**Background**

A rehabilitation start-up wants to lend its first assistive gloves to people who can move an arm but can't close or open the right hand, after a spinal injury or a stroke. The product is a soft powered glove with a separate drive unit. It works the hand so that the wearer can pick up a bottle or a can alone. Many of these hands are stiff and curl inward. A small prototype workshop builds the sets.

**Goals**

- Hold 1.5 kg in a wrap grasp, on round objects 55 to 65 mm across.
- Close the hand within 2 s, and open it again under power.
- One simple control that needs no finger strength.
- At least 1 h of holding in total on a charge.
- At most 120 g on the hand, and 2 kg for the drive unit.
- Parts and labour below 4,000 euros a set.

**Constraints**

- 20 sets a year. Two technicians do all the work, and there is no money for series tooling.
- First size: an adult right hand with fingers 20 mm thick and a wrist of 165 to 185 mm round. Index finger: 40 mm from knuckle to middle joint, 25 mm to the end joint, 25 mm to the tip. Middle finger: 42, 29 and 25 mm.
- A helper must be able to put the glove on a curled hand.
- The glove gets food on it and is washed under the tap. The drive unit stays indoors and dry.
- Drive unit within 125 x 160 x 145 mm, with its controls and cable reliefs. It stands on a table or is fixed from below to a wheelchair bracket by two M4 screws 20 mm apart.
- At least 0.7 m of free line between hand and drive unit.
- An emergency stop within reach. With the power cut, a helper must be able to open the hand.

The designer's answer:

**What the hand has to carry**

Two fingers against the thumb can wrap a bottle, so each finger takes 0.75 kg, or 7.36 N. That load acts about 45 mm beyond the middle joint and asks 7.36 x 45 = 331 N mm there. The middle joint is the hard one, because a wire along the finger has a short lever on it. The stiff hand adds a second case: the glove must also pull the fingers open.

**Keeping the weight off the hand**

Two suitable gear motors weigh 160 g each, so motors on the hand break the 120 g limit alone. They go into the drive unit and pull wires through sheaths 0.8 to 0.9 m long. A rigid linkage on the fingers would need pivots in line with each wearer's joints. I let the wearer's own bones be the linkage, and the glove only guides wires.

The glove is silicone, Shore A 40, with nothing electric in it, so it can be washed. A sewn glove would hold food and water, and is hard to pull over curled fingers. Open lattices press on from the back of each finger, and only the fingertip needs a closed thimble.

**One wire for two fingers**

A motor for each finger's flexor would add a third motor and a third driver to the cost. Instead, one flexor wire runs up and down the index, loops behind the palm pad, and runs up and down the middle finger. Both ends wind on one spool. When one finger meets the object, the wire slides and the other closes further.

Springs could open the hand, but they would fight every grasp. A second motor winds two extensor wires along the backs of the fingers. Each ends in a screw nipple on its thimble, so each length is set separately.

The thumb isn't driven. A stiff shell under a silicone cover splints it, and a band with 13 holes, hooked on one of two studs at the wrist, sets it against the fingers.

**From motor to fingertip**

The motor gives 30 mN m at 1.3 A. Through a 16:1 head at 81 % that is 0.39 N m. On a 10 mm barrel with 0.53 mm wire, the pull is 0.39 / 0.00527 = 74 N, or 37 N in each wire end.

I allow 30 % loss in the sheath and 27 % more in the turn round the fingertip. The two strands then pull 37 x 0.7 x 1.73 = 45 N. Over the middle joint the guides are open saddles, out of which the wire lifts as the finger bends. Its lever grows from 5.5 mm to 7.9 mm at 40 degrees, which gives 355 N mm against the 331 needed. A 15 mm barrel would leave only 240 N mm.

Closing takes 84 mm of wire at each end, or 914 degrees of spool. In 2 s that is 76 rpm, and the motor can do 500. A higher ratio would need less current, but the low one lets a helper turn the drive back through the fingers.

Each spool runs between the motor shaft and a ball bearing in the front plate. At a 2.4 A peak the wires pull 132 N. That would bring the flexor's guides beside the middle joint near their strength, and a torn guide would let the wire cut the finger, so the flexor is limited to 1.3 A and 74 N. The extensor is allowed the peak for 2 s, and its bearing takes about 132 x 23 / 36 = 84 N of it.

**Slack wire in the case**

A spool that pays out faster than the fingers take wire will loosen its turns. Constant tension would prevent that, but it would load the hand all day. So each wire is pinched between two rollers. Gears turn the feeder shaft 1.2 times as fast as the spool, and the 11.4 mm roller skin runs about 1.3 times as fast as the wire. It slips and keeps the wire taut while paying out; a one-way clutch frees it while winding. A steel tube takes the wire from the rollers to the sheath, so it can't buckle.

A pin in the spool gear and a notched disc on the feeder gear limit travel: 1380 degrees for the flexor, 1020 for the extensor. At switch-on both spools run slowly to their slack stops and count from there. The open and closed positions are taught once for each wearer, and stored.

**Making twenty sets with two people**

Pads, lattices and thimbles are moulded over PTFE tubes in simple moulds. The pads' tubes must not float, so cradles and pins hold them and leave small holes. Bands are cut flat from 1.5 mm silicone sheet and bonded on. Studs, nail caps and the extensor fitting are sintered PA12.

A moulded case would need a tool that twenty sets can't pay for. The case is three milled 6 mm bulkheads with four skins 3 mm thick, milled from polycarbonate. Acrylic could be laser-cut, but it may crack if the unit is dropped, and broken edges can cut. The middle bulkhead, the deck, is aluminium because it holds motors, bearings and pressed pins. The front and rear are polycarbonate, which takes threads in its edges better than acrylic. Motors, battery, clutches, bearings, sheaths and switches are bought.

**Leads, assembly and service**

The battery feeds a main switch, a fuse and a latching stop button in the motor supply. All three boards hang on one wall and come out with it. Their leads have 50 mm or more to spare, so they are plugged with the wall beside the case.

The deck is built up first, with motors, spools and feeders. The lower sheath block is finished before the upper one, while a straight driver still reaches its set screws. The wires are threaded from the spools outward and fixed with the fingers straight. Then come the front plate, floor, rear plate, battery and lid. The wall with the boards and the wall on the sheaths' side close the case.

**Check against the brief**

Four needs are missed: a brake on the flexor drive, strips over the extensors, a loop guide and guards for the bare flexor, and a core in the thumb's band. The model that follows has none of them, and all four hold up its release.

- 1.5 kg wrap grasp: missed until the thumb's band has a core, and then to be tested. On paper the middle joint has 7 % in hand at 40 degrees, with assumed friction. With nearly straight fingers it holds only about 1.1 kg. The stretched lattice, the extensor's drag and the hand's stiffness aren't in that sum; they must be measured, and the lever or the guides enlarged if they use up the 7 %. The thumb must take 2 x 7.36 = 14.7 N. At 14.7 / (12 x 1.5) = 0.8 MPa its silicone band would stretch by tens of per cent, so it needs a core that doesn't stretch.
- Objects of 55 to 65 mm: to be tested.
- Closing in 2 s: met; 0.3 s at full motor speed, so the control slows it.
- Powered opening: provided; its force on stiff hands is to be tested.
- One control: met, a 50 mm push button on a lead.
- 1 h of holding: met on charge, at least 2.2 Ah / 1.4 A = 1.57 h with the boards' share. Motor heating is to be tested; the control eases off before 60 °C.
- Mass: met without the four missing items, 104 g on the hand and 1.64 kg for the drive unit; to be checked again with them.
- Size: met without the brake, about 118 x 145 x 128 mm over boots and stop button; whether the brake fits within the limit is still to be checked.
- Finger size: met; lattices and thimbles are drawn on 20 mm fingers, 40, 25 and 25 mm long on the index and 42, 29 and 25 mm on the middle finger.
- Wrist of 165 to 185 mm: met at the rear band, which covers 157 to 192 mm. The front band, over the heel of the hand, takes only 14 mm more or less, so its fit is to be tested.
- Putting on a curled hand: to be tested.
- Washing: to be tested. Nothing electric is on the glove, but water can enter the open wire tubes and run along the sheaths. The drive unit must stay dry, so each sheath ends 5 mm ahead of the case, where a 2 mm hole in the underside of its ferrule drains it. Whether the case stays dry, with the upper drains dripping past the lower ferrules, is to be tested.
- Free line of 0.7 m: met, about 0.75 m on the shortest sheath.
- Bracket: spacing met, with 3 mm spacers on the screws, to match the height of the feet. The two M4 threads, 20 mm apart in the deck's lower edge, leave only 1 mm of metal each side; their strength under a wheelchair's jolts must be worked out before release.
- Emergency stop: met with the unit beside the wearer; a latching button on the lid cuts the motors' supply.
- Opening without power: to be tested. There is no brake, so the gearheads can turn back; with one, a helper must pull its release first.
- Cost: not costed; parts and the technicians' hours must be added up against the 4,000 euros. The shared flexor, the passive thumb, the flat case and the simple moulds serve it.

The price of having no brake is that an object drops when the power goes, so a safe hold is missed. The flexor drive needs a brake that grips when the power goes or the control eases off, but lets go when the stop button is pressed, with a hand release; room, mass and cost are to be worked out. The silicone guides and wrist bands stretch under load; to take that up, the flexor has 18 mm of spare travel past the fist and the extensor 20 mm past the open hand, and the real give must be measured. The guides beside the middle joint must be tested at the flexor's 74 N. The extensors run bare over the lattice openings and can snag, so their cover is missed. A loose silicone strip must cover them on each finger, within the 16 g left on the hand, which the flexor's guide and guards and the thumb band's core must share. From the open hand to the fist, the knuckle and the middle joint turn by 190 degrees, or 3.32 rad, and the back of the finger grows by 3.32 x 12 = 40 mm at the wire. A strip bonded at both ends would pull against the flexor, which has only 7 % in hand; one bonded at one end would slide and could lift. How it is held is to be worked out. The flexor is bare too, at the knuckles, between its guides on the fingers, at the saddles and in its loop at the wrist, and can cut skin. The loop turns back between tubes 5.5 mm apart with nothing to guide it; it needs a smooth, covered guide, and the other bare lengths need guards. None is in the model yet. The stops have no buffer, so homing must stay slow.

design.py (build123d, millimetres) builds the pieces and their assembly, and ends with product, the parts list, where each made piece names the folder of its shop programs. Its other words: bodies: what moves as one, the first standing still; joins: how the copies of a body hold; joints: a tree, each at 0 in the pose drawn; flexible: thin and springy; stops: copies that meet at the end of a range; couples: gears, screws, belts and cables; springs: their two ends; cables: drawn only; order: each copy with the way it comes from, and how far; show: about six seconds of the product at work; slings: cloth or cord fast to two bodies; yearly: how many are made in a year; spec: the ratings, loads, sizes and flows of such a product; drives: what moves each axis; tools: tool points with their payload. Part 1 of 3:

FILE: design.py
"""Tendon-driven silicone assistive glove for a right hand, with its remote drive unit."""
import math
from bisect import bisect
from functools import cache
from itertools import accumulate

from build123d import *


# ---------------------------------------------------------------- the wearer's hand
# Hand coordinates: the palm is z = 0, the fingers point to -x, the thumb to +y.
HAND = Pos(0, 0, 46.6) * Rot(25, 0, 0)
BACK = -34  # back of the hand
FINGER_R = 10
FLEXION = (90, 100, 70)  # knuckle, middle joint, end joint
CLOSED = 0.15  # share of that flexion at rest
KNUCKLE = {"Index": (-59, 36, -23.3), "Middle": (-60, 7.5, -23.8)}
SPREAD, CONVERGE = {"Index": 4.5, "Middle": 7}, 4  # the fingers close toward the middle of the palm
PHALANX = {"Index": (40, 25), "Middle": (42, 29)}
TIP_LENGTH, TIP_R = 25, 9.1
# Sections: x, y from and to, z from and to, fullness, height of the widest line.
PALM_ROWS = [(-73.5, -43, 47.5, -32, -2, (3.5, 4), -17), (-54, -44, 48.5, BACK, 0, (3.8, 4.5), -17), (-38, -44.5, 48.5, BACK, 0, (3.4, 4), -17),
             (-14, -44, 48.5, BACK, 0, (3.2, 3.5), -17), (4, -40, 46.5, BACK, 0, 3, -17), (22, -36, 41.5, BACK, 0, 3, -17), (37, -33, 37.5, BACK, 0, 3, -17),
             (57, -33, 36.5, BACK, 0, 2.9, -17), (82, -38.5, 34, -38, 0.5, 2.6, -19), (112, -42, 33, -41.3, 1, 2.4, -20.2)]
RING_ROWS = [(-137, -36.5, -18.5, -14, 2, 2.2), (-118, -36, -16, -18.5, -0.5, 2.2), (-98, -33.5, -13, -24, -4.5, 2.2), (-78, -31, -9.5, -28, -7, 2.2), (-56, -29, -8, -29, -7, 2.2)]
LITTLE_ROWS = [(-117, -48.5, -31.5, -12, 3, 2.2), (-94, -49.5, -30, -17, 0, 2.2), (-74, -47, -27, -23, -4, 2.2), (-58, -45.5, -24.5, -27, -5, 2.2), (-38, -41, -23, -26, -7, 2.2)]
MOUNDS = [((-17, 34, -9), -33, 27, 13), ((-14, -28, -11), 4, 24, 13)]  # balls of thumb and little finger: centre, heading, half length, radius
THUMB = Pos(0, 0, 3) * Rot(-15, 0, 0) * Pos(0, 0, 10) * Rot(0, 12, 0)  # the plane of the shell's rim
ALONG_THUMB = Rot(0, 0, -35)
THUMB_JOINT, THUMB_AXIS, OPPOSED = Pos(9, 42, 0.5), (0.6, 0.75, 0.25), 70  # it swings at its root, from spread to opposed
THUMB_BALL, THUMB_NECK = (21, 5), (-14, 46, -2)  # inside the form: the ball's way back along that axis and its radius; where its neck joins the thumb
THUMB_WIDEST = -2.6
THUMB_ROWS = [(-125.5, 35, 36.6, -0.8, 0.8, 2), (-124.8, 32.4, 38.4, -3, 3, 2), (-122.5, 29.4, 39.7, -5.4, 5.4, 2), (-118, 26.2, 39.8, -7.6, 7, 2),
              (-111, 22.2, 39.4, -9.6, 8.2, 2), (-104, 19.8, 42, -11.4, 9.6, 2.1), (-95, 19.5, 47.5, -12.6, 11.2, 2.2, -1.8),
              (-86, 19.5, 52, -13.9, 12.6, 2.2, THUMB_WIDEST), (-62, 19.5, 54.6, -15.9, 13.1, 2.2, THUMB_WIDEST),
              (-42, 20.2, 55.6, -16, 12.6, 2.2, THUMB_WIDEST), (-19.5, 24.2, 55.6, -13, 9.1, 2.2, THUMB_WIDEST)]

# ---------------------------------------------------------------- wires and their guides
WIRE_D = 0.53  # stainless wire rope, 7 x 19
TUBE_D, TUBE_BORE = 2, 1  # PTFE tube
LINER_LENGTH = 5
SHEATH_D, SEAT_D = 2.6, 2.7
SHEATH_DEPTH = 17  # bonded in the pads
FERRULE_D, FERRULE_LENGTH, FERRULE_SOCKET = 4.9, 28, 13  # bonded on a sheath's end at the drive unit
DRAIN_D, DRAIN_Z = 2, 13  # a hole in the ferrule's underside, between the case's wall and the sheath's end
FERRULE_GROOVE = (3.5, 3.15)  # diameter and width: the set screw stands in it, and takes a tug
BOOT_D, BOOT_BORE, BOOT_GRIP, BOOT_LENGTH = (8, 4), 4.7, 9, 25  # stretched over the ferrule, it eases the sheath's bend
CRIMP_D, CRIMP_LENGTH = 2, 3
NIPPLE_D, NIPPLE_LENGTH, NIPPLE_FLOOR, NIPPLE_SCREW = 4, 5, 2, (2.5, 3)  # clamps an extensor at any length, and lets it go

# ---------------------------------------------------------------- pads
PAD_T = 2.4  # the tubes' centres lie in the pad's outer face
RIDGE_D = 3.8
PAD_END, PAD_CORNER = 57, 3
ANCHOR_LENGTH, ANCHOR_WIDTH, ANCHOR_T = 20, 23, 4.8  # thicker block round the sheaths
TUBE_PROUD = 2
PALM_REBATE = 0.5  # the bands run 12 under the palm pad, where they are bonded
PALM_FRONT = [(-55, 44), (-49.5, -6), (-47, -8.5), (-41, -8.5)]
PALM_ULNAR = [(-35, -6), (-18, -11), (4, -18.5), (22, -17), (37, -15), (PAD_END, -14)]
PALM_RADIAL = [(PAD_END, 14), (37, 13.5), (20, 10.5), (0, 11.5), (-13.5, 19), (-27, 29), (-40, 41)]
PALM_CORNER = [(-42, 45.5), (-53, 45.5)]
SOCKET_X = PAD_END - SHEATH_DEPTH
CHANNEL_PITCH = 5.5  # at the wrist
PALM_CHANNELS = [[(-56.5, 42), (5, 2, 30), (36, 1.5 * CHANNEL_PITCH, 25), (SOCKET_X, 1.5 * CHANNEL_PITCH)],  # corners: x, y, radius
                 [(-54.5, 21.4), (-43, 21.4, 25), (6.5, -3.2, 34), (39, CHANNEL_PITCH / 2, 30), (PAD_END + 1, CHANNEL_PITCH / 2)],
                 [(-54, 15.8), (-43, 15.8, 25), (6, -8.6, 38), (39, -CHANNEL_PITCH / 2, 30), (PAD_END + 1, -CHANNEL_PITCH / 2)],
                 [(-52, -4.2), (-32, 3, 28), (9, -14, 36), (36, -1.5 * CHANNEL_PITCH, 25), (SOCKET_X, -1.5 * CHANNEL_PITCH)]]
CROSS_RIB = (6, -7, 2.4, 17)  # x, y, width, length
PIN_HOLE, PIN_ROWS = 1.3, (-49, -37, -20)  # left by the pins that hold the tubes in the mould
CRADLE_D, CRADLE_HEIGHT = 3, 2  # left in the skin side by the cradles on which the tubes lie in the mould
PALM_CRADLES, BACK_CRADLES = (-7, CROSS_RIB[0], 22), (-35, -17, 1, 25)  # their x; a pin over each keeps the tube down and leaves its mark
BACK_FRONT, BACK_NOTCH = -62, -56  # the two tongues are cut back to meet the lattices
BACK_RADIAL = [(-42, 41.5), (-15, 31.5), (10, 23), (30, 21), (PAD_END, 21)]
BACK_ULNAR = [(PAD_END, -5), (30, -5), (10, -3.5), (-15, 0), (-42, 2.5)]
BACK_CHANNELS = [[(-57, 36.2), (-47, 37.2, 20), (9, 15, 50), (SOCKET_X, 15)], [(-59.5, 7.6), (-42, 10, 40), (12, 1, 60), (SOCKET_X, 1)]]
HOOK_NECK, HOOK_HEAD, HOOK_HEAD_T = 6, (14, 9), 1.6  # the oval studs on the dorsal pad
LAND_WIDTHS, LAND_T = (11, 19, 19), 5  # under each stud, wider than its head and higher than the ridges; the wrist bands are bonded there, and take the sheaths' thrust

# ---------------------------------------------------------------- lattices and thimbles
CELL_PITCH = 10
GRIPS = {"Index": 4, "Middle": 5}  # the third pair sits over the middle joint
FIRST_GRIP = 2 * CELL_PITCH  # from the middle joint toward the hand
KNUCKLE_CELLS = 2
STRAP_T = 2
NODE_WIDTH, NODE_LENGTH = 9, 4
DIAMOND = (6, 15)  # the opening of a cell, along and across
CELL_WIDTH, GRIP_LENGTH = 26.6, (4.6, 3.8)  # a grip's length at the strap and at the guide
GUIDE_Y, GUIDE_Z = 11.7, 5.5  # the flexor, from the finger's axis
GRIP_INSIDE = (9.2, 10.1)  # at the strap and at the guide: the grips close a little on the finger
TONGUE_LENGTH = 3  # the thimble's tongue, behind the end joint
THIMBLE_LENGTH, THIMBLE_R, THIMBLE_NOSE = 30, (14.2, 12.3), 10.5  # half width at the end joint and at the tip
THIMBLE_OVAL, THIMBLE_Z = 0.89, -0.6  # its height against its width, and its centre
THIMBLE_INSIDE = (9.9, 9.3, 16)  # radius at the mouth, radius of the dome, its centre from the end joint
THIMBLE_MOUTH, THIMBLE_CUT = 5, 15  # the rim slants back on the palm side
RIM_WIDTH, RIM = 3.5, (14.5, 12.8)  # half width, half height
TURN = Pos(-5.8, 0, 3) * Rot(0, -25, 0)  # the plane in which the flexor rounds the fingertip, from the rim to the nail's end
TURN_CENTRE, TURN_R, TURN_LEG, TURN_SPLAY = 10.5, 11.2, 13.5, 5
CAP_T, CAP_ARC, CAP_END = 1.6, 120, 3  # a hard cap over the nail spreads the pull of both wires
ANCHOR, ANCHOR_D, ANCHOR_BORE, ANCHOR_EYE = Pos(-10, 0, -13.8), 7, 4.2, 1.5  # the cap's boss round the nipple

# ---------------------------------------------------------------- bands, buckles and studs
BAND_T, BAND_WIDTH = 1.5, 18
SKIN = BAND_T / 2  # a band's middle line on the palm
OVER_BACK = BACK - LAND_T - BAND_T / 2  # and on the dorsal pad's lands
RING_D, RING_HOLE, RING_NECK, RING_PITCH, RING_BLEND = 13, 6, 7, 21, 4
ULNAR_BAND_X, RADIAL_BAND_X = -35, -46
ULNAR_BAND = [(6, SKIN), (-45.6, SKIN, 16), (-45.6, BACK - SKIN, 15), (6, BACK - SKIN)]  # corners: y, z, radius
RADIAL_BAND = [(33.5, SKIN), (50, SKIN, 7), (50, OVER_BACK, 15), (1, OVER_BACK)]
FIRST_RING = 28.5
BAND_X = {"Front": 13, "Rear": 45}
HOOKS = [(RADIAL_BAND_X, 22), (BAND_X["Front"], 8), (BAND_X["Rear"], 8)]
BUCKLE_AT = {"Front": (50.5, -15, 65), "Rear": (40.8, -8, 42)}  # y and z of the centre bar, slope
BUCKLE_STRAP = {"Front": [(-6, SKIN), (-17.5, SKIN, 10), (-36.6, -2, 6), (-41.2, -19, 12), (-34, -34, 10), (-4.5, OVER_BACK, 30), (20.5, OVER_BACK, 30), (43.2, -35, 9)],
                "Rear": [(-2.5, SKIN), (-34.2, SKIN, 15), (-34.2, -33, 14), (-5, OVER_BACK, 30), (20.5, OVER_BACK, 15), (37, -33.5, 10)]}
TONGUE_START = {"Front": -2, "Rear": 1.5}
BUCKLE_T, BUCKLE_WIDTH, BUCKLE_RIM, BUCKLE_EDGE = 1.5, 22, 1.7, 0.5
BUCKLE_BAR, BUCKLE_WINDOW, BUCKLE_BOW = 2, 7, 9.6  # bar's width; windows and bow from the bar's centre
LOOP_R, LOOP_TURN, LOOP_LAP, BOND_LINE = 2.25, 25, 5, 0.1
WEAVE = [(-6.2, -1.6, LOOP_R), (-3, 3.8, LOOP_R), (3, 3.8, LOOP_R), (6.2, -1.6, LOOP_R), (11, -1.6, 3), (17.5, -17)]  # the tongue's way through the buckle
PRONG_D, PRONG_EYE_R, PRONG_EYE, PRONG_LENGTH, PRONG_DIP = 1.2, 1.9, 290, 11, 3
PRONG_HOLE, PRONG_PITCH, PRONG_SLOT = 2.6, 7, 1.8
TIGHTER_HOLES, LOOSER_HOLES = {"Front": 2, "Rear": 3}, 2  # the rear band fits wrists of 157 to 192
STUD_STATIONS = (17.5, 39.5)  # along the front buckle strap
STUD_FOOT, STUD_NECK, STUD_HEAD, STUD_NOSE = (9, 1.5), (6, 4), (11, 1.8), 8
STRIP_WIDTH, STRIP_ENDS = 12, (12.8, 50)  # bonded on the strap, it carries the studs
STUD_PLATE, STUD_SPIGOT = (7, 1.5), (4.4, 1.3)  # the spigot passes the strip and seats on a tapped disc, sunk in the strap

# ---------------------------------------------------------------- thumb
COVER_ROWS = [(-108, 16.5, 45.5, -12, 13, 2.2, THUMB_WIDEST), (-97, 16.5, 51.5, -13.5, 14.5, 2.2, THUMB_WIDEST), (-86, 16.5, 55.3, -15, 15.5, 2.2, THUMB_WIDEST),
              (-62, 16.5, 57.6, -17, 16, 2.2, THUMB_WIDEST), (-42, 17.2, 58.6, -16, 15.5, 2.2, THUMB_WIDEST), (-16.5, 21, 58.7, -15, 12, 2.2, THUMB_WIDEST)]
COVER_END, COVER_DRAFT = (10, "flat"), 3
COVER_MOUTH = -59  # cut square to the fingers
COVER_T, SHELL_T = 1, 1.6
COVER_LIP, COVER_BEAD_X = (2.5, 0.8), -21  # round the mouth: length, height; a bead of the same section runs over the wrist end
COVER_OVERHANG, COVER_RING_END = 2, -60
PERFORATION_D, PERFORATION_PITCH = 0.7, 3
PERFORATED = ((-59, 34), 68, 27)  # centre, length, width
THUMB_BAND = Pos(-40, 82, -21.5) * Rot(30, 26, -12)
THUMB_BAND_PATH = [(0, 0), (22, 0, 60), (84, -16, 15), (90, 22, 30), (135, 85)]
THUMB_TAB = (12, 2, 25)  # under the cover, for the band
THUMB_BAND_WIDTH, THUMB_BAND_HOLES, THUMB_BAND_PITCH = 12, 13, 12  # holes 31 to 175 beyond the tab; the studs lie 144 and 165 away, 106 and 127 with the thumb opposed

# ---------------------------------------------------------------- drive unit
UNIT = Pos(150, 290, 0) * Rot(0, 0, 180)  # x across the case from its middle, y from its front face, z from the floor
INNER_WIDTH, INNER_HEIGHT, CASE_LENGTH = 76, 98, 141
EAVES = 2  # the skins stand past the end plates, for an edge round their screws
SKIN_T, BULKHEAD_T = 3, 6
FOOT_D, FOOT_H = 10, 3
FLOOR_Z = FOOT_H + SKIN_T
LID_Z = FLOOR_Z + INNER_HEIGHT
BAY = 34  # between the deck and the front plate
DECK_Y = BULKHEAD_T + BAY
BULKHEAD_Y = (BULKHEAD_T / 2, DECK_Y + BULKHEAD_T / 2, CASE_LENGTH - BULKHEAD_T / 2)
EDGE_SCREW_X, EDGE_SCREW_Z, EDGE_THREAD, EDGE_DRILL = (-22, 22), (15, 83), 10, 12
FEET = [(x, y) for x in (-35, 35) for y in (16, CASE_LENGTH - 16)]
FIXING_X, FIXING_THREAD, FIXING_DRILL = (-10, 10), 8, 11  # M4 in the deck's lower edge, through the base, to screw the unit to a tray or a wheelchair's bracket
M3_CLEAR, M3_CORE, M4_CLEAR, M4_CORE = 3.4, 2.5, 4.5, 3.3
LEAD_IN, PRESS = 0.3, 0.02

# One drive: z along the motor from the deck's face, the wires leave toward -x.
DRIVE_X, DRIVE_HEIGHT = 15, {"Flexor": 71, "Extensor": 22}
MOTOR_D, GEARHEAD_LENGTH, MOTOR_LENGTH, ENCODER_D, ENCODER_LENGTH = 22, 26.5, 47, 16, 8.5
SHAFT_D, SHAFT_FLAT, SHAFT_LENGTH = 4, 3.5, 15
PILOT_D, PILOT_BORE, MOTOR_PCD = 10, 10.03, 17
M2_CLEAR, M2_HEAD, MOTOR_SCREW_SEAT = 2.4, 4.2, 2.2
BEARING_D, BEARING_WIDTH, BEARING_SHOULDER, SEAT_SHOULDER = 9, 4, 5.5, 7  # 684
BEARING_SEAT, PIN_SEAT = BEARING_D - PRESS / 2, SHAFT_D - PRESS  # N7 in aluminium
FRONT_SEAT, FRONT_SEAT_DEPTH = BEARING_D, BEARING_WIDTH + 0.2  # H7: the front plate slides off its bearings
PIN_STOP, DECK_JOURNAL = 3.4, 3.99  # the step that a pressed pin stands on; the feeder shaft slides into its deck bearing
BARREL_D, FLANGE_D, CHAMBER = 10, 15, (-4, 2)  # a chamber's sides, from its wire
WIRE_Z = (16.5, 29.5)
WIRE_Y = (BARREL_D + WIRE_D) / 2
SPOOL_END, SPOOL_BORE_END, JOURNAL_END = BAY - 0.7, 10, BAY + BEARING_WIDTH
SET_SCREW_Z, GEAR_SCREW_Z, SET_SCREW = 7.5, 9, 4
ANCHOR_Z, ANCHOR_HOLE, ANCHOR_MOUTH, ANCHOR_SEAT = [z - 2 for z in WIRE_Z], 1, 2, (2.1, 4)
MODULE, SPOOL_TEETH, FEEDER_TEETH, BACKLASH = 1, 24, 20, 0.08
GEAR_Z, GEAR_WIDTH, GEAR_SEAT, GEAR_PRESS = 0.5, 4, 12, 0.04
SPOOL_BORE = 4.02  # pressing the gear on closes it by 0.012
# Feeder and idler are the same roller, one lip up and one lip down. Its skin runs 1.37 times as fast as the barrel's.
FEEDER_D, CLUTCH_SEAT, CLUTCH_WIDTH, FEEDER_LIP = 11.4, 7.96, 8, (6, 0.5)  # the lip's bore and width
FEEDER_WIDTH = CLUTCH_WIDTH + FEEDER_LIP[1]
FEEDER_HUB_D, SHIM_T, END_PLAY = 10, 0.5, 0.2
FEEDER_Z = [z - FEEDER_WIDTH / 2 - SHIM_T for z in WIRE_Z]
FEEDER_HUB_END, COLLAR_Z, FEEDER_FLAT = FEEDER_Z[0] - SHIM_T, FEEDER_Z[1] + CLUTCH_WIDTH + END_PLAY, (6.5, 11.5)
CENTRES = MODULE * (SPOOL_TEETH + FEEDER_TEETH) / 2
FEEDER_Y = WIRE_Y + (WIRE_D + FEEDER_D) / 2
FEEDER = (-math.sqrt(CENTRES ** 2 - FEEDER_Y ** 2), FEEDER_Y)
IDLER = (FEEDER[0], WIRE_Y - (WIRE_D + FEEDER_D) / 2)
# Stopwork: a pin in the spool gear passes so many times through the relief of a disc on the feeder gear, and then meets its rim.
STOP_PASSES = {"Flexor": 3, "Extensor": 2}  # 1380 and 1020 degrees from stop to stop: 127 and 94 of wire
STOP_PIN_D, STOP_PIN_LENGTH, STOP_PIN_Z, STOP_PIN_STEP, STOP_PIN_R = 2, 6, 1, 1.5, 8.6
DISC_Z, DISC_T, DISC_R, RELIEF_R = 5, 2, 14.2, 12
RELIEF_ARC = {d: passes * 360 * (SPOOL_TEETH - FEEDER_TEETH) / FEEDER_TEETH - 4 for d, passes in STOP_PASSES.items()}  # the disc gains 72 degrees from pass to pass
DISC_BORE, KEY_R, KEY_WIDTH, KEY_ANGLE = FEEDER_HUB_D + 0.1, 6.5, STOP_PIN_D + 0.1, 180 + 180 / FEEDER_TEETH
SPACER_BORE, SPACER_LENGTH, SPACER_EDGE = 4.1, 4, 0.2
BAR_ARM, BAR_TAIL, BAR_R, BAR_CHEEK, BAR_CORNER, BAR_HUB = 14, 13, 4, 4, 4, 6.5  # the hub ends so far toward the idler
BAR_WIDTH, AXLE_LENGTH, AXLE_Z = WIRE_Z[1] - WIRE_Z[0] - 0.1, 12, 0.7
BAR_Z = [z - FEEDER_WIDTH / 2 - END_PLAY - BAR_CHEEK for z in WIRE_Z]
PIVOT, PIVOT_BORE, PIVOT_LENGTH, PIVOT_DEPTH = (IDLER[0] - BAR_ARM, IDLER[1]), 4.03, 40, 3.5
SPRING_AT = [(PIVOT[1] - BAR_TAIL, z + BAR_WIDTH / 2) for z in BAR_Z]
SPRING_D, SPRING_WIRE, SPRING_COILS, SPRING_FREE, SPRING_SEAT = 4.5, 0.5, 8, 16, (5, 1)
BLOCK_X, BLOCK_T, BLOCK_Y = -INNER_WIDTH / 2 - DRIVE_X, 12, (-19, 12)
BLOCK_SCREWS = {"deck": (-14, 5), "front": (-1,)}
BLOCK_THREAD, BLOCK_DRILL = 7, 9
FERRULE_SEAT, SEAT_DEPTH, WIRE_HOLE, CLAMP_DEPTH = 5, 7, 1.2, 3.5
NOTCH_WIDTH = 5.6  # in the wall, round the ferrules
NOZZLE_LENGTH, NOZZLE_SEAT = 22, (TUBE_D + 0.05, 4)  # a steel tube takes the wire from 4 behind the nip, so that it can't buckle
PINCH_SCREW = 6  # M6 x 6
SPRING_LENGTH = PIVOT[0] - BAR_R + SPRING_SEAT[1] - BLOCK_X - PINCH_SCREW
FLEXOR_TRAVEL, EXTENSOR_TRAVEL = 84, 54  # of each wire end, from open hand to fist
# Each spool runs on past the open hand. The flexor pays out for fingers up to 12 longer, and has 18 left past the fist for shorter ones and for give.
# The extensor winds in what a stiff hand costs at 37 N, 3 of rope stretch and up to 15 in the wrist bands, and has 20 left past the fist.
RESERVE = {"Flexor": 25, "Extensor": 20}
WOUND = 15  # quarter turns on the barrel at rest: more than a turn stays on at either stop

BATTERY, BATTERY_AT = (37.5, 75, 68), (-17.5, (DECK_Y + CASE_LENGTH) / 2)
PACK_PLUG, PACK_PLUG_Y = (16, 8, 8), 15  # keyed, four poles: load and charge
BUFFER, BUFFER_Z = (20, 40, 7), 36  # foam at both ends of the pack, squeezed from 10
BELT_WIDTH, BELT_T = 20, 1.5
STOP_AT, SWITCH_AT, JACK_AT, CHARGE_AT = (-17, 66), (-17, 120), (14, 70), (14, 112)
LID_HOLES = [(STOP_AT, 16.2), (JACK_AT, 6.2), (CHARGE_AT, 8.2)]
ROCKER_SWITCH_L = 31  # rim length, in front of the panel
ROCKER_SWITCH_W = 25  # rim width
ROCKER_SWITCH_RIM = 2.2  # rim thickness
ROCKER_SWITCH_CUT_L = 28.5  # cut-out length
ROCKER_SWITCH_CUT_W = 22  # cut-out width
ROCKER_SWITCH_PANEL_MIN = 0.8  # thinnest panel
ROCKER_SWITCH_PANEL_MAX = 3  # thickest panel
ROCKER_SWITCH_DEPTH = 17  # body depth behind the panel's front, without the tabs
ROCKER_SWITCH_TILT = 8  # tilt of the rocker to either side
ROCKER_SWITCH_TAB_W = 6.3  # width of the push-on tabs
ROCKER_SWITCH_TAB_L = 9  # length of the tabs
ROCKER_SWITCH_TABS = [[0, 0], [10, 0]]  # tabs' places, x and y
# The boards face inward and come out with their wall. In a board's coordinates, x runs along the case and y downward.
STANDOFF, BOARD_T = 2, 1.6
BOARD_X = INNER_WIDTH / 2 - STANDOFF
PLUG_X = BOARD_X - BOARD_T - 3
CONTROLLER, CONTROLLER_AT = (74, 50), (90, 78)
DRIVER, DRIVER_AT = (42, 30), {"Flexor": (112, 22.5), "Extensor": (69, 22.5)}
BOARD_HOLE, BOARD_MARGIN, BOARD_CORNER = 3.2, 3.5, 2
CONTROLLER_PLUGS = {"battery": (-1, -6), "stop": (-1, 6), "Flexor encoder": (1, -7), "Extensor encoder": (1, 7), "Extensor": (0, -20), "button": (0, 0), "Flexor": (0, 18)}  # left, top or right edge; place along it
DRIVER_PLUGS = {"input": -4.3, "motor": 9.3}  # along the lower edge
PROGRAM_PLUG = 20  # along the controller's lower edge; it is plugged with the wall off, and the lid is closed over the boards
SOCKET_CAP = (12, 2.5, 5)  # keeps drips out of the charge socket: diameter, thickness, its stem's length
BUTTON_AT, BUTTON_D, BUTTON_BASE, BUTTON_CAP = UNIT * Pos(-85, 180, 0) * Rot(0, 0, 180), 50, 9, 9

FITTING = Pos(118, 24, 12) * Rot(0, 2, -5)
SHEATH_BEND, SHEATH_TURN_X = 70, {"Flexor": 435, "Extensor": 415}  # the sheaths, 0.8 to 0.9 m for an arm's reach, turn back to the drive unit
FITTING_BODY, FITTING_NECK, FITTING_COLLAR, FITTING_PITCH, FITTING_SCREW = (20, 18, 8), (8, 11, 6), (2, 13, 8), 4.5, 5
FITTING_BORE, CLAMP_SCREW = 3.1, 6  # 0.25 or more round a sheath as sintered; M3 x 6, whose head seats after a squeeze of 0.3
INSERT_D, INSERT_LENGTH = 4, 4
FITTING_LENGTH = FITTING_BODY[0] + FITTING_NECK[0] + FITTING_COLLAR[0]

UP, DOWN = (Align.CENTER, Align.CENTER, Align.MIN), (Align.CENTER, Align.CENTER, Align.MAX)
ALONG_X = (0, 90, 0)


# ================================================================ sculpted bodies
def section(x, y0, y1, z0, z1, n, mid, slope):
    """The outline across X at x: y0 to y1 wide at height mid, z0 to z1 high. n: 2 is an ellipse, more is fuller."""
    y, half, edges = (y0 + y1) / 2, (y1 - y0) / 2, []
    for high, power in zip((z1 - mid, z0 - mid), n):
        lean = min(slope * abs(high), 0.6 * half)
        turns = [k * math.pi / 400 for k in range(401)]
        rise = [abs(math.sin(t)) ** (2 / power) if 0 < k < 400 else 0 for k, t in enumerate(turns)]
        fine = [(y + (half - lean * r) * math.copysign(abs(math.cos(t)) ** (2 / power), math.cos(t)), mid + high * r) for t, r in zip(turns, rise)]
        run = [0, *accumulate(map(math.dist, fine, fine[1:]))]
        points = [Vector(x, *fine[0]), *(Vector(x, *fine[bisect(run, run[-1] * k / 12) - 1]) for k in range(1, 12)), Vector(x, *fine[-1])]
        ways = [Vector(0, -lean, way * high).normalized() * (run[-1] / 12) for way in (1, -1)]
        edges.append(Edge.make_spline(points, ways, parameters=list(range(13)), scale=False))
    return Wire(edges)


def rounded(row, depth, how):
    """Rows that close an end over depth: a "dome", or "flat" with an edge of that radius."""
    x, y0, y1, z0, z1, n, mid = row
    y, out = (y0 + y1) / 2, []
    for f in (0.12, 0.2, 0.3, 0.4, 0.5, 0.6, 0.7, 0.8, 0.87, 0.93, 0.97, 0.99, 1):
        k, edge = (f, 0) if how == "dome" else (1, abs(depth) * (1 - f))
        out.append((x + depth * (1 - math.sqrt(1 - f * f)), y + (y0 - y) * k + edge, y + (y1 - y) * k - edge, mid + (z0 - mid) * k + edge, mid + (z1 - mid) * k - edge, n, mid))
    return out


def even(rows, count):
    """Rows at even steps, on curves that pass through the given ones and never overshoot them."""
    flat = [(*r[:5], *(r[5] if isinstance(r[5], tuple) else (r[5], r[5])), r[6]) for r in rows]
    steps = [math.hypot(b[0] - a[0], max(abs(v - u) for u, v in zip(a[1:5], b[1:5]))) for a, b in zip(flat, flat[1:])]
    rates = [[(v - u) / h for u, v in zip(a, b)] for a, b, h in zip(flat, flat[1:], steps)]
    slopes = [rates[0], *([2 * p * q / (p + q) if p * q > 0 else 0 for p, q in zip(a, b)] for a, b in zip(rates, rates[1:])), rates[-1]]
    out = []
    for i in range(count):
        s, k = i * sum(steps) / (count - 1), 0
        while k < len(steps) - 1 and s > steps[k]:
            s, k = s - steps[k], k + 1
        t, h = s / steps[k], steps[k]
        r = [(1 + 2 * t) * (1 - t) ** 2 * a + t * (1 - t) ** 2 * h * p + t * t * (3 - 2 * t) * b + t * t * (t - 1) * h * q for a, b, p, q in zip(flat[k], flat[k + 1], slopes[k], slopes[k + 1])]
        out.append((*r[:5], (r[5], r[6]), r[7]))
    return out


def body(rows, wall=0, start=None, end=None, past=1, draft=0, count=22):
    """A smooth solid along X through rows. With wall: the room inside, which runs past an open end."""
    rows = [(*r[:6], r[6] if len(r) > 6 else (r[3] + r[4]) / 2) for r in rows]
    if wall:
        near = [(rows[max(k - 1, 0)], rows[min(k + 1, len(rows) - 1)]) for k in range(len(rows))]
        rows = [(r[0], *(r[i] + wall * math.hypot(1, (b[i] - a[i]) / (b[0] - a[0])) * (1 if i % 2 else -1) for i in range(1, 5)), *r[5:]) for r, (a, b) in zip(rows, near)]
    for way, how in ((1, start), (-1, end)):
        first, rest = (rows[0], rows[1:]) if way > 0 else (rows[-1], rows[-2::-1])
        first = (first[0] + way * (wall if how else -past * bool(wall)), *first[1:])
        rows = ((rounded(first, way * max(how[0] - wall, 1), how[1]) if how else [first]) + rest)[::way]
    return Solid.make_loft([section(*r, math.tan(math.radians(draft))) for r in even(rows, count)])


# ================================================================ flat straps, bent as they are worn
def toward(degrees):
    return Vector(math.cos(math.radians(degrees)), math.sin(math.radians(degrees)))


def heading(way):
    return math.degrees(math.atan2(way.Y, way.X))


class Strap:
    """The middle line of a strap or a channel: straights and arcs, as legs of (length, degrees turned), through rounded corners."""

    def __init__(self, corners, more=()):
        points = [Vector(c[0], c[1]) for c in corners]
        self.start, self.way, self.legs, used = points[0], heading(points[1] - points[0]), [], 0
        for a, b, c, corner in zip(points, points[1:], points[2:], corners[1:]):
            turn = (heading(c - b) - heading(b - a) + 180) % 360 - 180
            cut = corner[2] * math.tan(math.radians(abs(turn) / 2))
            self.legs += [((b - a).length - used - cut, 0), (corner[2] * math.radians(abs(turn)), turn)]
            used = cut
        self.legs += [((points[-1] - points[-2]).length - used, 0), *more]
        self.stations = [0, *accumulate(length for length, _ in self.legs)]
        self.length = self.stations[-1]

    def at(self, station, aside=0):
        """The point and the heading so far along the strap."""
        point, way = self.start, self.way
        for begin, (length, turn) in zip(self.stations, self.legs):
            run = min(max(station - begin, 0), length)
            bend = turn * run / length
            point += toward(way + bend / 2) * (run * math.sin(math.radians(bend / 2)) / math.radians(bend / 2) if bend else run)
            way += bend
        return point + toward(way - 90) * aside, way

    def place(self, station):
        """On the middle line: x along the strap, z out of its face."""
        point, way = self.at(station)
        return Plane(point, x_dir=toward(way), z_dir=toward(way - 90)).location

    def runs(self, begin, end):
        """The legs between two stations, as (from, to, degrees turned)."""
        legs = [(max(station, begin), min(station + length, end), turn) for station, (length, turn) in zip(self.stations, self.legs)]
        return [leg for leg in legs if leg[1] > leg[0]]

    def layer(self, aside, begin, end):
        """A second strap that lies on this one, from a station on a straight."""
        (first, last, _), *rest = self.runs(begin, end)
        return Strap([tuple(self.at(s, aside)[0]) for s in (first, last)], [(b - a + aside * math.radians(turn), turn) for a, b, turn in rest])

    def line(self, z, begin=0, end=None):
        """The middle line, or a part of it, at height z."""
        edges = []
        for first, last, turn in self.runs(begin, end or self.length):
            a, b, c = (self.at(s)[0] + (0, 0, z) for s in (first, (first + last) / 2, last))
            edges.append(Edge.make_three_point_arc(a, b, c) if turn else Edge.make_line(a, c))
        return Wire(edges)

    def profile(self, thickness, begin=0, end=None):
        """The strap's edge view, or a part of it."""
        end = end or self.length
        with BuildSketch() as sketch:
            with BuildLine():
                for first, last, turn in self.runs(begin, end):
                    for side in (thickness / 2, -thickness / 2):
                        a, b, c = (self.at(s, side)[0] for s in (first, (first + last) / 2, last))
                        ThreePointArc(a, b, c) if turn else Line(a, c)
                for station in (begin, end):
                    Line(self.at(station, thickness / 2)[0], self.at(station, -thickness / 2)[0])
            make_face()
        return sketch.sketch


def across_hand(x):
    """Where a band's own coordinates lie: its x and y are the hand's y and z."""
    return Plane.YZ.offset(x).location


def joint_place(finger, k):
    """Joint k of a finger at rest, in hand coordinates: -x toward the tip, y the axis, z toward the palm."""
    place = Pos(*KNUCKLE[finger]) * Rot(0, 0, SPREAD[finger]) * Rot(CONVERGE, 0, 0) * Rot(0, CLOSED * FLEXION[0], 0)
    for length, flexion in zip(PHALANX[finger][:k], FLEXION[1:]):
        place = place * Pos(-length, 0, 0) * Rot(0, CLOSED * flexion, 0)
    return place


def phalanx(length):
    with BuildPart() as bone:
        with BuildSketch():
            with BuildLine():
                CenterArc((0, 0), FINGER_R, 0, 90)
                Polyline((0, FINGER_R), (3 - length, FINGER_R), (3 - length, 0), (FINGER_R, 0))
            make_face()
        revolve(axis=Axis.X)
        with Locations((-length, 0, 0)):
            Sphere(FINGER_R + 0.1, rotation=ALONG_X, mode=Mode.SUBTRACT)
    return bone.part


def make_index_first_phalanx():
    return phalanx(PHALANX["Index"][0])


def make_index_second_phalanx():
    return phalanx(PHALANX["Index"][1])


def make_middle_first_phalanx():
    return phalanx(PHALANX["Middle"][0])


def make_middle_second_phalanx():
    return phalanx(PHALANX["Middle"][1])


def make_fingertip():
    with BuildPart() as tip:
        with BuildSketch():
            with BuildLine():
                CenterArc((0, 0), FINGER_R, 0, 90)
                Polyline((0, FINGER_R), (-THIMBLE_MOUTH, FINGER_R), (TIP_R - TIP_LENGTH, TIP_R + 0.2))
                RadiusArc((TIP_R - TIP_LENGTH, TIP_R + 0.2), (-TIP_LENGTH, 0), -TIP_R - 0.3)
                Line((-TIP_LENGTH, 0), (FINGER_R, 0))
            make_face()
        revolve(axis=Axis.X)
    return tip.part


def mound(length, radius):
    with BuildPart() as ball:
        with BuildSketch():
            Ellipse(length, radius)
            split(bisect_by=Plane.XZ, keep=Keep.BOTTOM)
        revolve(axis=Axis.X)
    return ball.part.rotate(Axis.X, -90)


@cache
def flesh():
    return [body(PALM_ROWS, start=(13, "flat"), count=36), *[Pos(*centre) * Rot(0, 0, way) * mound(length, radius) for centre, way, length, radius in MOUNDS]]


def thumb_root(play):
    back, radius = THUMB_BALL
    centre = THUMB_JOINT.position - Vector(THUMB_AXIS).normalized() * back
    neck = Vector(THUMB_NECK) - centre
    with BuildPart() as root:
        with Locations(Plane(centre, z_dir=neck)):
            Sphere(radius + play)
            Cylinder(radius - 1 + play, neck.length, align=UP)
    return root.part


def make_thumb():
    blank, hand, root = THUMB * ALONG_THUMB * body(THUMB_ROWS, end=(7.6, "flat"), count=48), flesh()[:2], thumb_root(0)
    with BuildPart() as thumb:
        add(blank)
        for part in hand:
            add(part, mode=Mode.SUBTRACT)
        add(root)
    return thumb.part


def make_hand_form():
    parts = [*flesh(), body(RING_ROWS, start=(8, "dome")), body(LITTLE_ROWS, start=(8, "dome"))]
    socket = thumb_root(0.1)
    with BuildPart() as hand:
        for part in parts:
            add(part)
        add(socket, mode=Mode.SUBTRACT)
        for finger in KNUCKLE:  # sockets of the two driven fingers
            with BuildSketch(Plane(joint_place(finger, 0))):
                with Locations((-10, 0)):
                    SlotCenterToCenter(20, 2 * FINGER_R + 0.2)
                split(bisect_by=Plane.XZ)
            revolve(axis=Axis.X.located(joint_place(finger, 0)), mode=Mode.SUBTRACT)
    return hand.part


# ================================================================ guides and pads
PALM_WAYS = [Strap(corners) for corners in PALM_CHANNELS]
BACK_WAYS = [Strap([(x, -y, *radius) for x, y, *radius in corners]) for corners in BACK_CHANNELS]
PALM_PATHS, BACK_PATHS = [way.line(PAD_T) for way in PALM_WAYS], [way.line(PAD_T) for way in BACK_WAYS]
ON_PALM = Pos(0, 0, BAND_T - PALM_REBATE)  # the palm pad lies on the bands' ends
ON_BACK = Pos(0, 0, BACK) * Rot(180, 0, 0)  # the dorsal pad lies skin side up


def hose(path, outside, bore=0):
    with BuildPart() as tube:
        with BuildSketch(Plane(path @ 0, x_dir=(path % 0).cross(Vector(0, 0, 1)).cross(path % 0), z_dir=path % 0)):
            Circle(outside / 2)
            if bore:
                Circle(bore / 2, mode=Mode.SUBTRACT)
        sweep(path=path)
    return tube.part


def make_palm_tube_a():
    return hose(PALM_PATHS[0], TUBE_D, TUBE_BORE)


def make_palm_tube_b():
    return hose(PALM_PATHS[1], TUBE_D, TUBE_BORE)


def make_palm_tube_c():
    return hose(PALM_PATHS[2], TUBE_D, TUBE_BORE)


def make_palm_tube_d():
    return hose(PALM_PATHS[3], TUBE_D, TUBE_BORE)


def make_dorsal_tube_a():
    return hose(BACK_PATHS[0], TUBE_D, TUBE_BORE)


def make_dorsal_tube_b():
    return hose(BACK_PATHS[1], TUBE_D, TUBE_BORE)


def make_guide_liner():
    with BuildPart() as liner:
        Cylinder(TUBE_D / 2, LINER_LENGTH, rotation=ALONG_X)
        Cylinder(TUBE_BORE / 2, LINER_LENGTH, rotation=ALONG_X, mode=Mode.SUBTRACT)
    return liner.part


def make_saddle_liner():
    liner = make_guide_liner()
    with BuildPart() as saddle:
        add(liner)
        split(bisect_by=Plane.XY, keep=Keep.BOTTOM)
    return saddle.part


def make_crimp_sleeve():
    return sleeve(CRIMP_D, WIRE_D, CRIMP_LENGTH)


def make_anchor_nipple():
    """The wire passes along x, through the origin."""
    with BuildPart() as nipple:
        with Locations((0, 0, -NIPPLE_FLOOR)):
            Cylinder(NIPPLE_D / 2, NIPPLE_LENGTH, align=UP)
        chamfer(nipple.edges().filter_by(GeomType.CIRCLE), 0.2)
        Cylinder(TUBE_BORE / 2, NIPPLE_D + 1, rotation=ALONG_X, mode=Mode.SUBTRACT)
        with Locations((0, 0, -WIRE_D / 2)):
            Cylinder(NIPPLE_SCREW[0] / 2, NIPPLE_LENGTH, align=UP, mode=Mode.SUBTRACT)
    return nipple.part


def sheath_sockets(paths):
    """The mouths of the channels that end at a sheath."""
    return [path @ 1 for path in paths if (path @ 1).X < PAD_END]


def rebates(depth, *laps):
    """On a pad's skin side, where the bands are bonded: x, y of the band's end, its width, the way it leaves."""
    return [Pos(x, y + 10 * way) * Box(width, 20, depth, align=UP) for x, y, width, way in laps]


def station_at(way, x):
    return min(range(round(way.length)), key=lambda station: abs(way.at(station)[0].X - x))


def cradle_marks(ways, rows):
    """What the mould's steel takes up where it holds a tube from below and from above."""
    places = [Pos(way.at(station_at(way, x))[0]) for way in ways for x in rows]
    return [mark for place in places for mark in (place * Cylinder(CRADLE_D / 2, CRADLE_HEIGHT, align=UP), place * Pos(0, 0, PAD_T) * Cylinder(PIN_HOLE / 2, PAD_T, align=UP))]


def hollowed(slab, paths, laps):
    tubes = [hose(path, TUBE_D) for path in paths]
    with BuildPart() as done:
        add(slab)
        for tube in tubes:
            add(tube, mode=Mode.SUBTRACT)
        with Locations(*[Location(at, ALONG_X) for at in sheath_sockets(paths)]):
            Cylinder(SEAT_D / 2, SHEATH_DEPTH + 1, align=UP, mode=Mode.SUBTRACT)
        add(laps, mode=Mode.SUBTRACT)
    return done.part


@cache
def palm_blank():
    with BuildSketch() as outline:
        with BuildLine():
            Polyline(PALM_RADIAL[-1], *PALM_CORNER, *PALM_FRONT, PALM_ULNAR[0])
            Spline(*PALM_ULNAR)
            Line(PALM_ULNAR[-1], PALM_RADIAL[0])
            Spline(*PALM_RADIAL)
        make_face()
        fillet([vertices().sort_by_distance(at)[0] for at in (PALM_ULNAR[-1], PALM_RADIAL[0], *PALM_CORNER, *PALM_FRONT[1:])], PAD_CORNER)
    ridges = [hose(way.line(PAD_T, TUBE_PROUD, way.length - 1.5), RIDGE_D) for way in PALM_WAYS]
    with BuildPart() as blank:
        extrude(outline.sketch, PAD_T, dir=(0, 0, 1))
        with Locations((PAD_END - ANCHOR_LENGTH / 2, 0, 1)):
            Box(ANCHOR_LENGTH, ANCHOR_WIDTH, ANCHOR_T - 1, align=UP)
        fillet(blank.edges().group_by(Axis.Z)[-1].filter_by(Axis.X), 1.5)
        for ridge in ridges:
            add(ridge)
        with Locations((*CROSS_RIB[:2], 1)):
            Box(*CROSS_RIB[2:], PAD_T + 0.3, align=UP)
    return blank.part


PALM_LAPS = rebates(PALM_REBATE, (ULNAR_BAND_X, ULNAR_BAND[0][0], RING_NECK, -1), (RADIAL_BAND_X, RADIAL_BAND[0][0], RING_NECK, 1),
                    *[(x, BUCKLE_STRAP[band][0][0], BAND_WIDTH, -1) for band, x in BAND_X.items()], *[(x, TONGUE_START[band], BAND_WIDTH, 1) for band, x in BAND_X.items()])
PIN_STATIONS = [(way, station_at(way, x)) for way in PALM_WAYS for x in PIN_ROWS]
PALM_LAPS += [Pos(way.at(station, side * (TUBE_D + PIN_HOLE + 0.2) / 2)[0]) * Cylinder(PIN_HOLE / 2, 4 * PAD_T) for way, station in PIN_STATIONS for side in (1, -1)]
PALM_LAPS += cradle_marks(PALM_WAYS, PALM_CRADLES) + cradle_marks(PALM_WAYS[1:3], [PAD_END - ANCHOR_LENGTH + CRADLE_D])
BACK_LAPS = rebates(BAND_T, (ULNAR_BAND_X, -ULNAR_BAND[-1][0], RING_NECK, 1)) + cradle_marks(BACK_WAYS, BACK_CRADLES)
BACK_LAPS += [Plane(path @ 0, z_dir=path % 0) * Cylinder(TUBE_D / 2, 8, align=DOWN) for path in BACK_PATHS]  # open grooves in front of the tubes


def make_palm_pad():
    return hollowed(palm_blank(), PALM_PATHS, PALM_LAPS)


@cache
def dorsal_blank():
    index, middle = (points[0][1] for points in BACK_CHANNELS)
    half = NODE_WIDTH / 2
    front = [(BACK_FRONT, middle - half), (BACK_FRONT, middle + half), (BACK_NOTCH, middle + half + 1), (BACK_NOTCH, index - half), (BACK_FRONT, index - half), (BACK_FRONT, index + half)]
    with BuildSketch() as outline:
        with BuildLine():
            Polyline([(x, -y) for x, y in (BACK_ULNAR[-1], *front, BACK_RADIAL[0])])
            Spline([(x, -y) for x, y in BACK_RADIAL])
            Line((PAD_END, -BACK_RADIAL[-1][1]), (PAD_END, -BACK_ULNAR[0][1]))
            Spline([(x, -y) for x, y in BACK_ULNAR])
        make_face()
    ridges = [hose(way.line(PAD_T, TUBE_PROUD + 1), RIDGE_D) for way in BACK_WAYS]
    with BuildPart() as blank:
        extrude(outline.sketch, PAD_T, dir=(0, 0, 1))
        for ridge in ridges:
            add(ridge)
        with Locations(*[Location(at - Vector(2, 0, 0), ALONG_X) for at in sheath_sockets(BACK_PATHS)]):
            Cylinder(RIDGE_D / 2 + 0.2, SHEATH_DEPTH + 2, align=UP)
        for (x, y), width in zip(HOOKS, LAND_WIDTHS):
            with Locations((x, -y, 1)):
                Box(BAND_WIDTH, width, LAND_T - 1, align=UP)
        with BuildSketch(Plane.XY.offset(LAND_T)):
            with Locations(*[(x, -y) for x, y in HOOKS]):
                Circle(HOOK_NECK / 2)
        extrude(amount=BAND_T)
        with BuildSketch(Plane.XY.offset(LAND_T + BAND_T)):
            with Locations(*[(x, -y) for x, y in HOOKS]):
                SlotOverall(*HOOK_HEAD)
        extrude(amount=HOOK_HEAD_T)
        fillet(blank.edges().group_by(Axis.Z)[-1], 0.8)
        for finger in KNUCKLE:  # each tongue ends square against its lattice
            with Locations(ON_BACK.inverse() * lattice_place(finger) * Pos(KNUCKLE_ROOT - 5, 0, 0)):
                Box(10, 16, 30, mode=Mode.SUBTRACT)
    return blank.part


def make_dorsal_pad():
    return hollowed(dorsal_blank(), BACK_PATHS, BACK_LAPS)


# ================================================================ lattice straps
# Lattice coordinates: the origin on the middle joint, x halving its bend.
# Each finger's lattice is two mouldings, bonded at the node in front of the knuckle
LEAN = CLOSED * FLEXION[1] / 2
LATTICE_ROOT = FIRST_GRIP + CELL_PITCH / 2
KNUCKLE_ROOT = LATTICE_ROOT + KNUCKLE_CELLS * CELL_PITCH


def lattice_place(finger):
    return joint_place(finger, 1) * Rot(0, -LEAN, 0)


def on_axis(x):
    """The finger's axis at x, turned as the finger lies there."""
    return Pos(x, 0, abs(x) * math.tan(math.radians(LEAN))) * Rot(0, -math.copysign(LEAN, x) if x else 0, 0)


def grip_cells(finger):
    return [FIRST_GRIP - k * CELL_PITCH for k in range(GRIPS[finger])]


def lattice_tip(finger):
    """Where the lattice meets the thimble's tongue."""
    return TONGUE_LENGTH - PHALANX[finger][1] * math.cos(math.radians(LEAN)) - (FINGER_R + STRAP_T / 2) * math.sin(math.radians(LEAN))


KNUCKLE_CELL_X = [LATTICE_ROOT + (k + 0.5) * CELL_PITCH for k in range(KNUCKLE_CELLS)]


def lattice_depth(x, under=0):
    """Height of the strap's skin side at x, or of a level so far under it."""
    return abs(x) * math.tan(math.radians(LEAN)) - (FINGER_R + under) / math.cos(math.radians(LEAN))


def back_guides(cells):
    """The extensor's guides, on the nodes between the cells."""
    return [Pos(0, 0, lattice_depth(0, STRAP_T)) * on_axis((a + b) / 2) for a, b in zip(cells, cells[1:])]


def side_guides(cells):
    return [Pos(0, side * GUIDE_Y, GUIDE_Z) * on_axis(x) for x in cells if x for side in (1, -1)]


# Over the middle joint the guides are open saddles: the flexor lifts out of them, and its arm grows from 5.5 to 10 as the joint bends
SADDLES = [Pos(0, side * GUIDE_Y, GUIDE_Z) for side in (1, -1)]


def grip(x):
    """On the thumb side of the cell at x."""
    with BuildPart() as arm:
        for place, length, inside in zip((Pos(x, 0, lattice_depth(x, STRAP_T / 2)), Pos(0, 0, GUIDE_Z) * on_axis(x)), GRIP_LENGTH, GRIP_INSIDE):
            with BuildSketch(Plane(place)):
                with Locations((0, (inside + CELL_WIDTH / 2) / 2)):
                    Rectangle(length, CELL_WIDTH / 2 - inside)
        loft(ruled=True)
        with Locations(Pos(0, GUIDE_Y, GUIDE_Z) * on_axis(x)):
            Cylinder(RIDGE_D / 2, GRIP_LENGTH[1], rotation=ALONG_X)
        if not x:
            split(bisect_by=Plane.XY.offset(GUIDE_Z), keep=Keep.BOTTOM)
    return arm.part

def lattice(tip, root, cells, grips):
    node, arms = (CELL_PITCH - NODE_LENGTH) / 2, [grip(x) for x in cells if grips]
    quarter = [(node + 1.4, NODE_WIDTH / 2), (node + 1.4, NODE_WIDTH / 2 + 1.5), (GRIP_LENGTH[0] / 2, CELL_WIDTH / 2)]
    half = quarter + [(-x, y) for x, y in quarter[::-1]]
    crease = [tip, 0, root] if tip < 0 else [tip, root]
    with BuildPart() as strap:
        with BuildSketch(Plane.XY.offset(-20)):
            with Locations(((tip + root) / 2, 0)):
                Rectangle(root - tip, NODE_WIDTH)
            with Locations(*[(x, 0) for x in cells]):
                Polygon(*half, *[(x, -y) for x, y in half[::-1]], align=None)
        extrude(amount=25)
        with BuildSketch(Plane.XZ):
            Polygon(*[(x, lattice_depth(x, STRAP_T)) for x in crease], *[(x, lattice_depth(x)) for x in crease[::-1]], align=None)
        extrude(amount=CELL_WIDTH, both=True, mode=Mode.INTERSECT)
        for arm in arms:
            add(arm)
            mirror(arm, about=Plane.XZ)
        with Locations(*back_guides(cells)):
            Cylinder(RIDGE_D / 2, NODE_LENGTH + 1, rotation=ALONG_X)
        with BuildSketch(Plane.XY.offset(-20)):
            with Locations(*[(x, 0) for x in cells]):
                Polygon((DIAMOND[0] / 2, -2.2), (DIAMOND[0] / 2, 2.2), (0.7, DIAMOND[1] / 2), (-0.7, DIAMOND[1] / 2),
                        (-DIAMOND[0] / 2, 2.2), (-DIAMOND[0] / 2, -2.2), (-0.7, -DIAMOND[1] / 2), (0.7, -DIAMOND[1] / 2), align=None)
        extrude(amount=25, mode=Mode.SUBTRACT)
        with Locations(*back_guides(cells), *(side_guides(cells) + SADDLES if grips else ())):
            Cylinder(TUBE_D / 2, LINER_LENGTH + 1, rotation=ALONG_X, mode=Mode.SUBTRACT)
    return strap.part


def make_knuckle_lattice():
    return lattice(LATTICE_ROOT, KNUCKLE_ROOT, KNUCKLE_CELL_X, False)


def make_index_lattice():
    return lattice(lattice_tip("Index"), LATTICE_ROOT, grip_cells("Index"), True)


def make_middle_lattice():
    return lattice(lattice_tip("Middle"), LATTICE_ROOT, grip_cells("Middle"), True)


# ================================================================ thimble (the origin on the end joint)
MOUTH = Pos(-THIMBLE_MOUTH, 0, 0) * Rot(0, -THIMBLE_CUT, 0)
TURN_START, TURN_ARC = Vector(-TURN_CENTRE, 0) + toward(90 + TURN_SPLAY) * TURN_R, 180 - 2 * TURN_SPLAY
TURN_WAY = Strap([tuple(TURN_START + toward(TURN_SPLAY) * TURN_LEG), tuple(TURN_START)], [(TURN_R * math.radians(TURN_ARC), TURN_ARC), (TURN_LEG, 0)])
TURN_PATH = TURN_WAY.line(0)


def make_turning_tube():
    return hose(TURN_PATH, TUBE_D, TUBE_BORE)


def fingertip_section(grow):
    """Half of the room for the finger, grown by so much."""
    mouth, dome, centre = THIMBLE_INSIDE
    with BuildSketch() as half:
        with BuildLine():
            arc = CenterArc((-centre, 0), dome + grow, 90, 90)
            Polyline(arc @ 1, (0, 0), (0, mouth + grow), (-THIMBLE_MOUTH, mouth + grow), arc @ 0)
        make_face()
    return half.sketch


def thimble_room():
    half = fingertip_section(0)
    with BuildPart() as room:
        revolve(half, axis=Axis.X)
    return room.part


@cache
def cap_blank():
    outside, inside, groove = fingertip_section(CAP_T), fingertip_section(0), TURN * hose(TURN_PATH, TUBE_D)
    with BuildPart() as cap:
        with BuildSketch(Plane.XY.rotated((-90 - CAP_ARC / 2, 0, 0))):
            add(outside)
            add(inside, mode=Mode.SUBTRACT)
            with Locations((-THIMBLE_MOUTH, CAP_END)):
                Rectangle(30, 20, align=(Align.MAX, Align.MIN), mode=Mode.INTERSECT)
        revolve(axis=Axis.X, revolution_arc=CAP_ARC)
        with Locations(ANCHOR * Pos(0, 0, NIPPLE_FLOOR - NIPPLE_LENGTH)):
            Cylinder(ANCHOR_D / 2, NIPPLE_LENGTH + CAP_T, align=UP)
        add(groove, mode=Mode.SUBTRACT)
    return cap.part


def make_nail_cap():
    blank = cap_blank()
    with BuildPart() as cap:
        add(blank)
        with Locations(ANCHOR * Rot(180, 0, 0) * Pos(0, 0, NIPPLE_LENGTH - NIPPLE_FLOOR)):
            CounterSinkHole(ANCHOR_BORE / 2, ANCHOR_BORE / 2 + LEAD_IN, NIPPLE_LENGTH, 90)
        with Locations(ANCHOR):
            Cylinder(ANCHOR_EYE / 2, ANCHOR_D + 1, rotation=ALONG_X, mode=Mode.SUBTRACT)
    return cap.part


@cache
def thimble_blank():
    bend = CLOSED * FLEXION[2]
    with BuildPart() as skin:
        with BuildSketch():
            Polygon((0, 0), (0, THIMBLE_R[0]), (-THIMBLE_LENGTH, THIMBLE_R[1]), (-THIMBLE_LENGTH, 0), align=None)
            fillet(vertices().sort_by_distance((-THIMBLE_LENGTH, THIMBLE_R[1], 0))[0], THIMBLE_NOSE)
        revolve(axis=Axis.X)
        scale(by=(1, 1, THIMBLE_OVAL), about=(0, 0, 0))
    with BuildPart() as rim:
        with BuildSketch(Plane.YZ):
            Ellipse(*RIM)
        extrude(amount=-20)
        with Locations(Pos(0, 0, -THIMBLE_Z) * MOUTH):
            Box(2 * RIM_WIDTH, 40, 40, mode=Mode.INTERSECT)
    with BuildPart() as blank:
        with Locations((0, 0, THIMBLE_Z)):
            add(skin.part)
            add(rim.part)
        with Locations(MOUTH * Pos(10, 0, 0)):
            Box(20, 40, 40, mode=Mode.SUBTRACT)
        with BuildSketch(Plane.XZ):  # the tongue, bent to lie on the finger
            end = [Rot(0, -bend, 0) * Pos(TONGUE_LENGTH + way * STRAP_T / 2 * math.tan(math.radians(LEAN)), 0, -FINGER_R - STRAP_T / 2 + way * STRAP_T / 2) for way in (-1, 1)]
            Polygon((-THIMBLE_MOUTH, -FINGER_R), (-THIMBLE_MOUTH, -FINGER_R - STRAP_T), (1, -FINGER_R - STRAP_T), *[(p.position.X, p.position.Z) for p in end], (1, -FINGER_R), align=None)
        extrude(amount=NODE_WIDTH / 2, both=True)
    return blank.part


def make_thimble():
    blank, rooms = thimble_blank(), (TURN * hose(TURN_PATH, TUBE_D), cap_blank(), thimble_room())
    with BuildPart() as thimble:
        add(blank)
        for room in rooms:
            add(room, mode=Mode.SUBTRACT)
    return thimble.part


# ================================================================ bands, buckles and studs
ULNAR_STRAP, RADIAL_STRAP, THUMB_STRAP = Strap(ULNAR_BAND), Strap(RADIAL_BAND), Strap(THUMB_BAND_PATH)
ULNAR_RINGS = [FIRST_RING + k * RING_PITCH for k in range(5)]
RADIAL_RINGS = [RADIAL_STRAP.length - k * RING_PITCH for k in range(4)]
THUMB_HOLES = [THUMB_STRAP.length - 7 - k * THUMB_BAND_PITCH for k in range(THUMB_BAND_HOLES)]


def buckle_place(band):
    """A buckle in its band's coordinates: x from bow to tail, z away from the wrist."""
    y, z, slope = BUCKLE_AT[band]
    return Plane((y, z, 0), x_dir=toward(-slope), z_dir=toward(90 - slope)).location


def buckle_strap(band):
    """From the palm pad round the little-finger side and the back, round the buckle's bar, and back onto itself."""
    bar, last = Vector(*BUCKLE_AT[band][:2]), Vector(*BUCKLE_STRAP[band][-1][:2])
    way = heading(bar - last) + math.degrees(math.asin(LOOP_R / (bar - last).length))
    touch, turn = bar + toward(way + 90) * LOOP_R, math.radians(LOOP_TURN)
    slant = (LOOP_R * (1 + math.cos(turn)) - 4 * (1 - math.cos(turn)) - BAND_T - BOND_LINE) / math.sin(turn)
    return Strap([*BUCKLE_STRAP[band], (touch.X, touch.Y)], [(LOOP_R * (math.pi + turn), -180 - LOOP_TURN), (slant, 0), (4 * turn, LOOP_TURN), (LOOP_LAP, 0)])


def tongue_strap(band):
    weave = [(*tuple((buckle_place(band) * Pos(u, 0, w)).position)[:2], *radius) for u, w, *radius in WEAVE]
    y, z, _ = weave[0]
    shoulder = y - (SKIN - z) / math.tan(math.radians(BUCKLE_AT[band][2]))
    return Strap([(TONGUE_START[band], SKIN), (shoulder, SKIN, 8), *weave])


BUCKLE_STRAPS, TONGUE_STRAPS = {band: buckle_strap(band) for band in BAND_X}, {band: tongue_strap(band) for band in BAND_X}
STUD_STRIP = BUCKLE_STRAPS["Front"].layer(BAND_T, *STRIP_ENDS)
STRIP_HOLES = [(BUCKLE_STRAPS["Front"].layer(BAND_T, STRIP_ENDS[0], station).length, STUD_SPIGOT[0]) for station in STUD_STATIONS]
STUD_PLACES = [across_hand(BAND_X["Front"]) * STUD_STRIP.place(station) * Pos(0, 0, BAND_T / 2) for station, _ in STRIP_HOLES]


def hook_station(band):
    """Where a buckle strap passes its stud on the dorsal pad."""
    strap, y = BUCKLE_STRAPS[band], dict(HOOKS)[BAND_X[band]]
    begin = next(s for s, (_, turn) in zip(strap.stations, strap.legs) if not turn and abs(strap.at(s)[0].Y - OVER_BACK) < 0.01 and abs(strap.at(s)[1] % 360 - 180) > 179.9)
    return begin + y - strap.at(begin)[0].X


def buckle_strap_holes(band):
    return [(hook_station(band), HOOK_NECK)] + [(station, STUD_PLATE[0] + 0.2) for station in STUD_STATIONS if band == "Front"]


def tongue_holes(band):
    strap = TONGUE_STRAPS[band]
    hooked = strap.stations[4] + strap.legs[4][0] * 0.6
    return [(hooked - k * PRONG_PITCH, PRONG_HOLE) for k in range(-LOOSER_HOLES, TIGHTER_HOLES[band] + 1)]


def holed_band(strap, width, holes):
    with BuildPart() as band:
        extrude(strap.profile(BAND_T), width / 2, both=True)
        for station, d in holes:
            with Locations(strap.place(station)):
                Cylinder(d / 2, BAND_T + 0.9, mode=Mode.SUBTRACT)
    return band.part
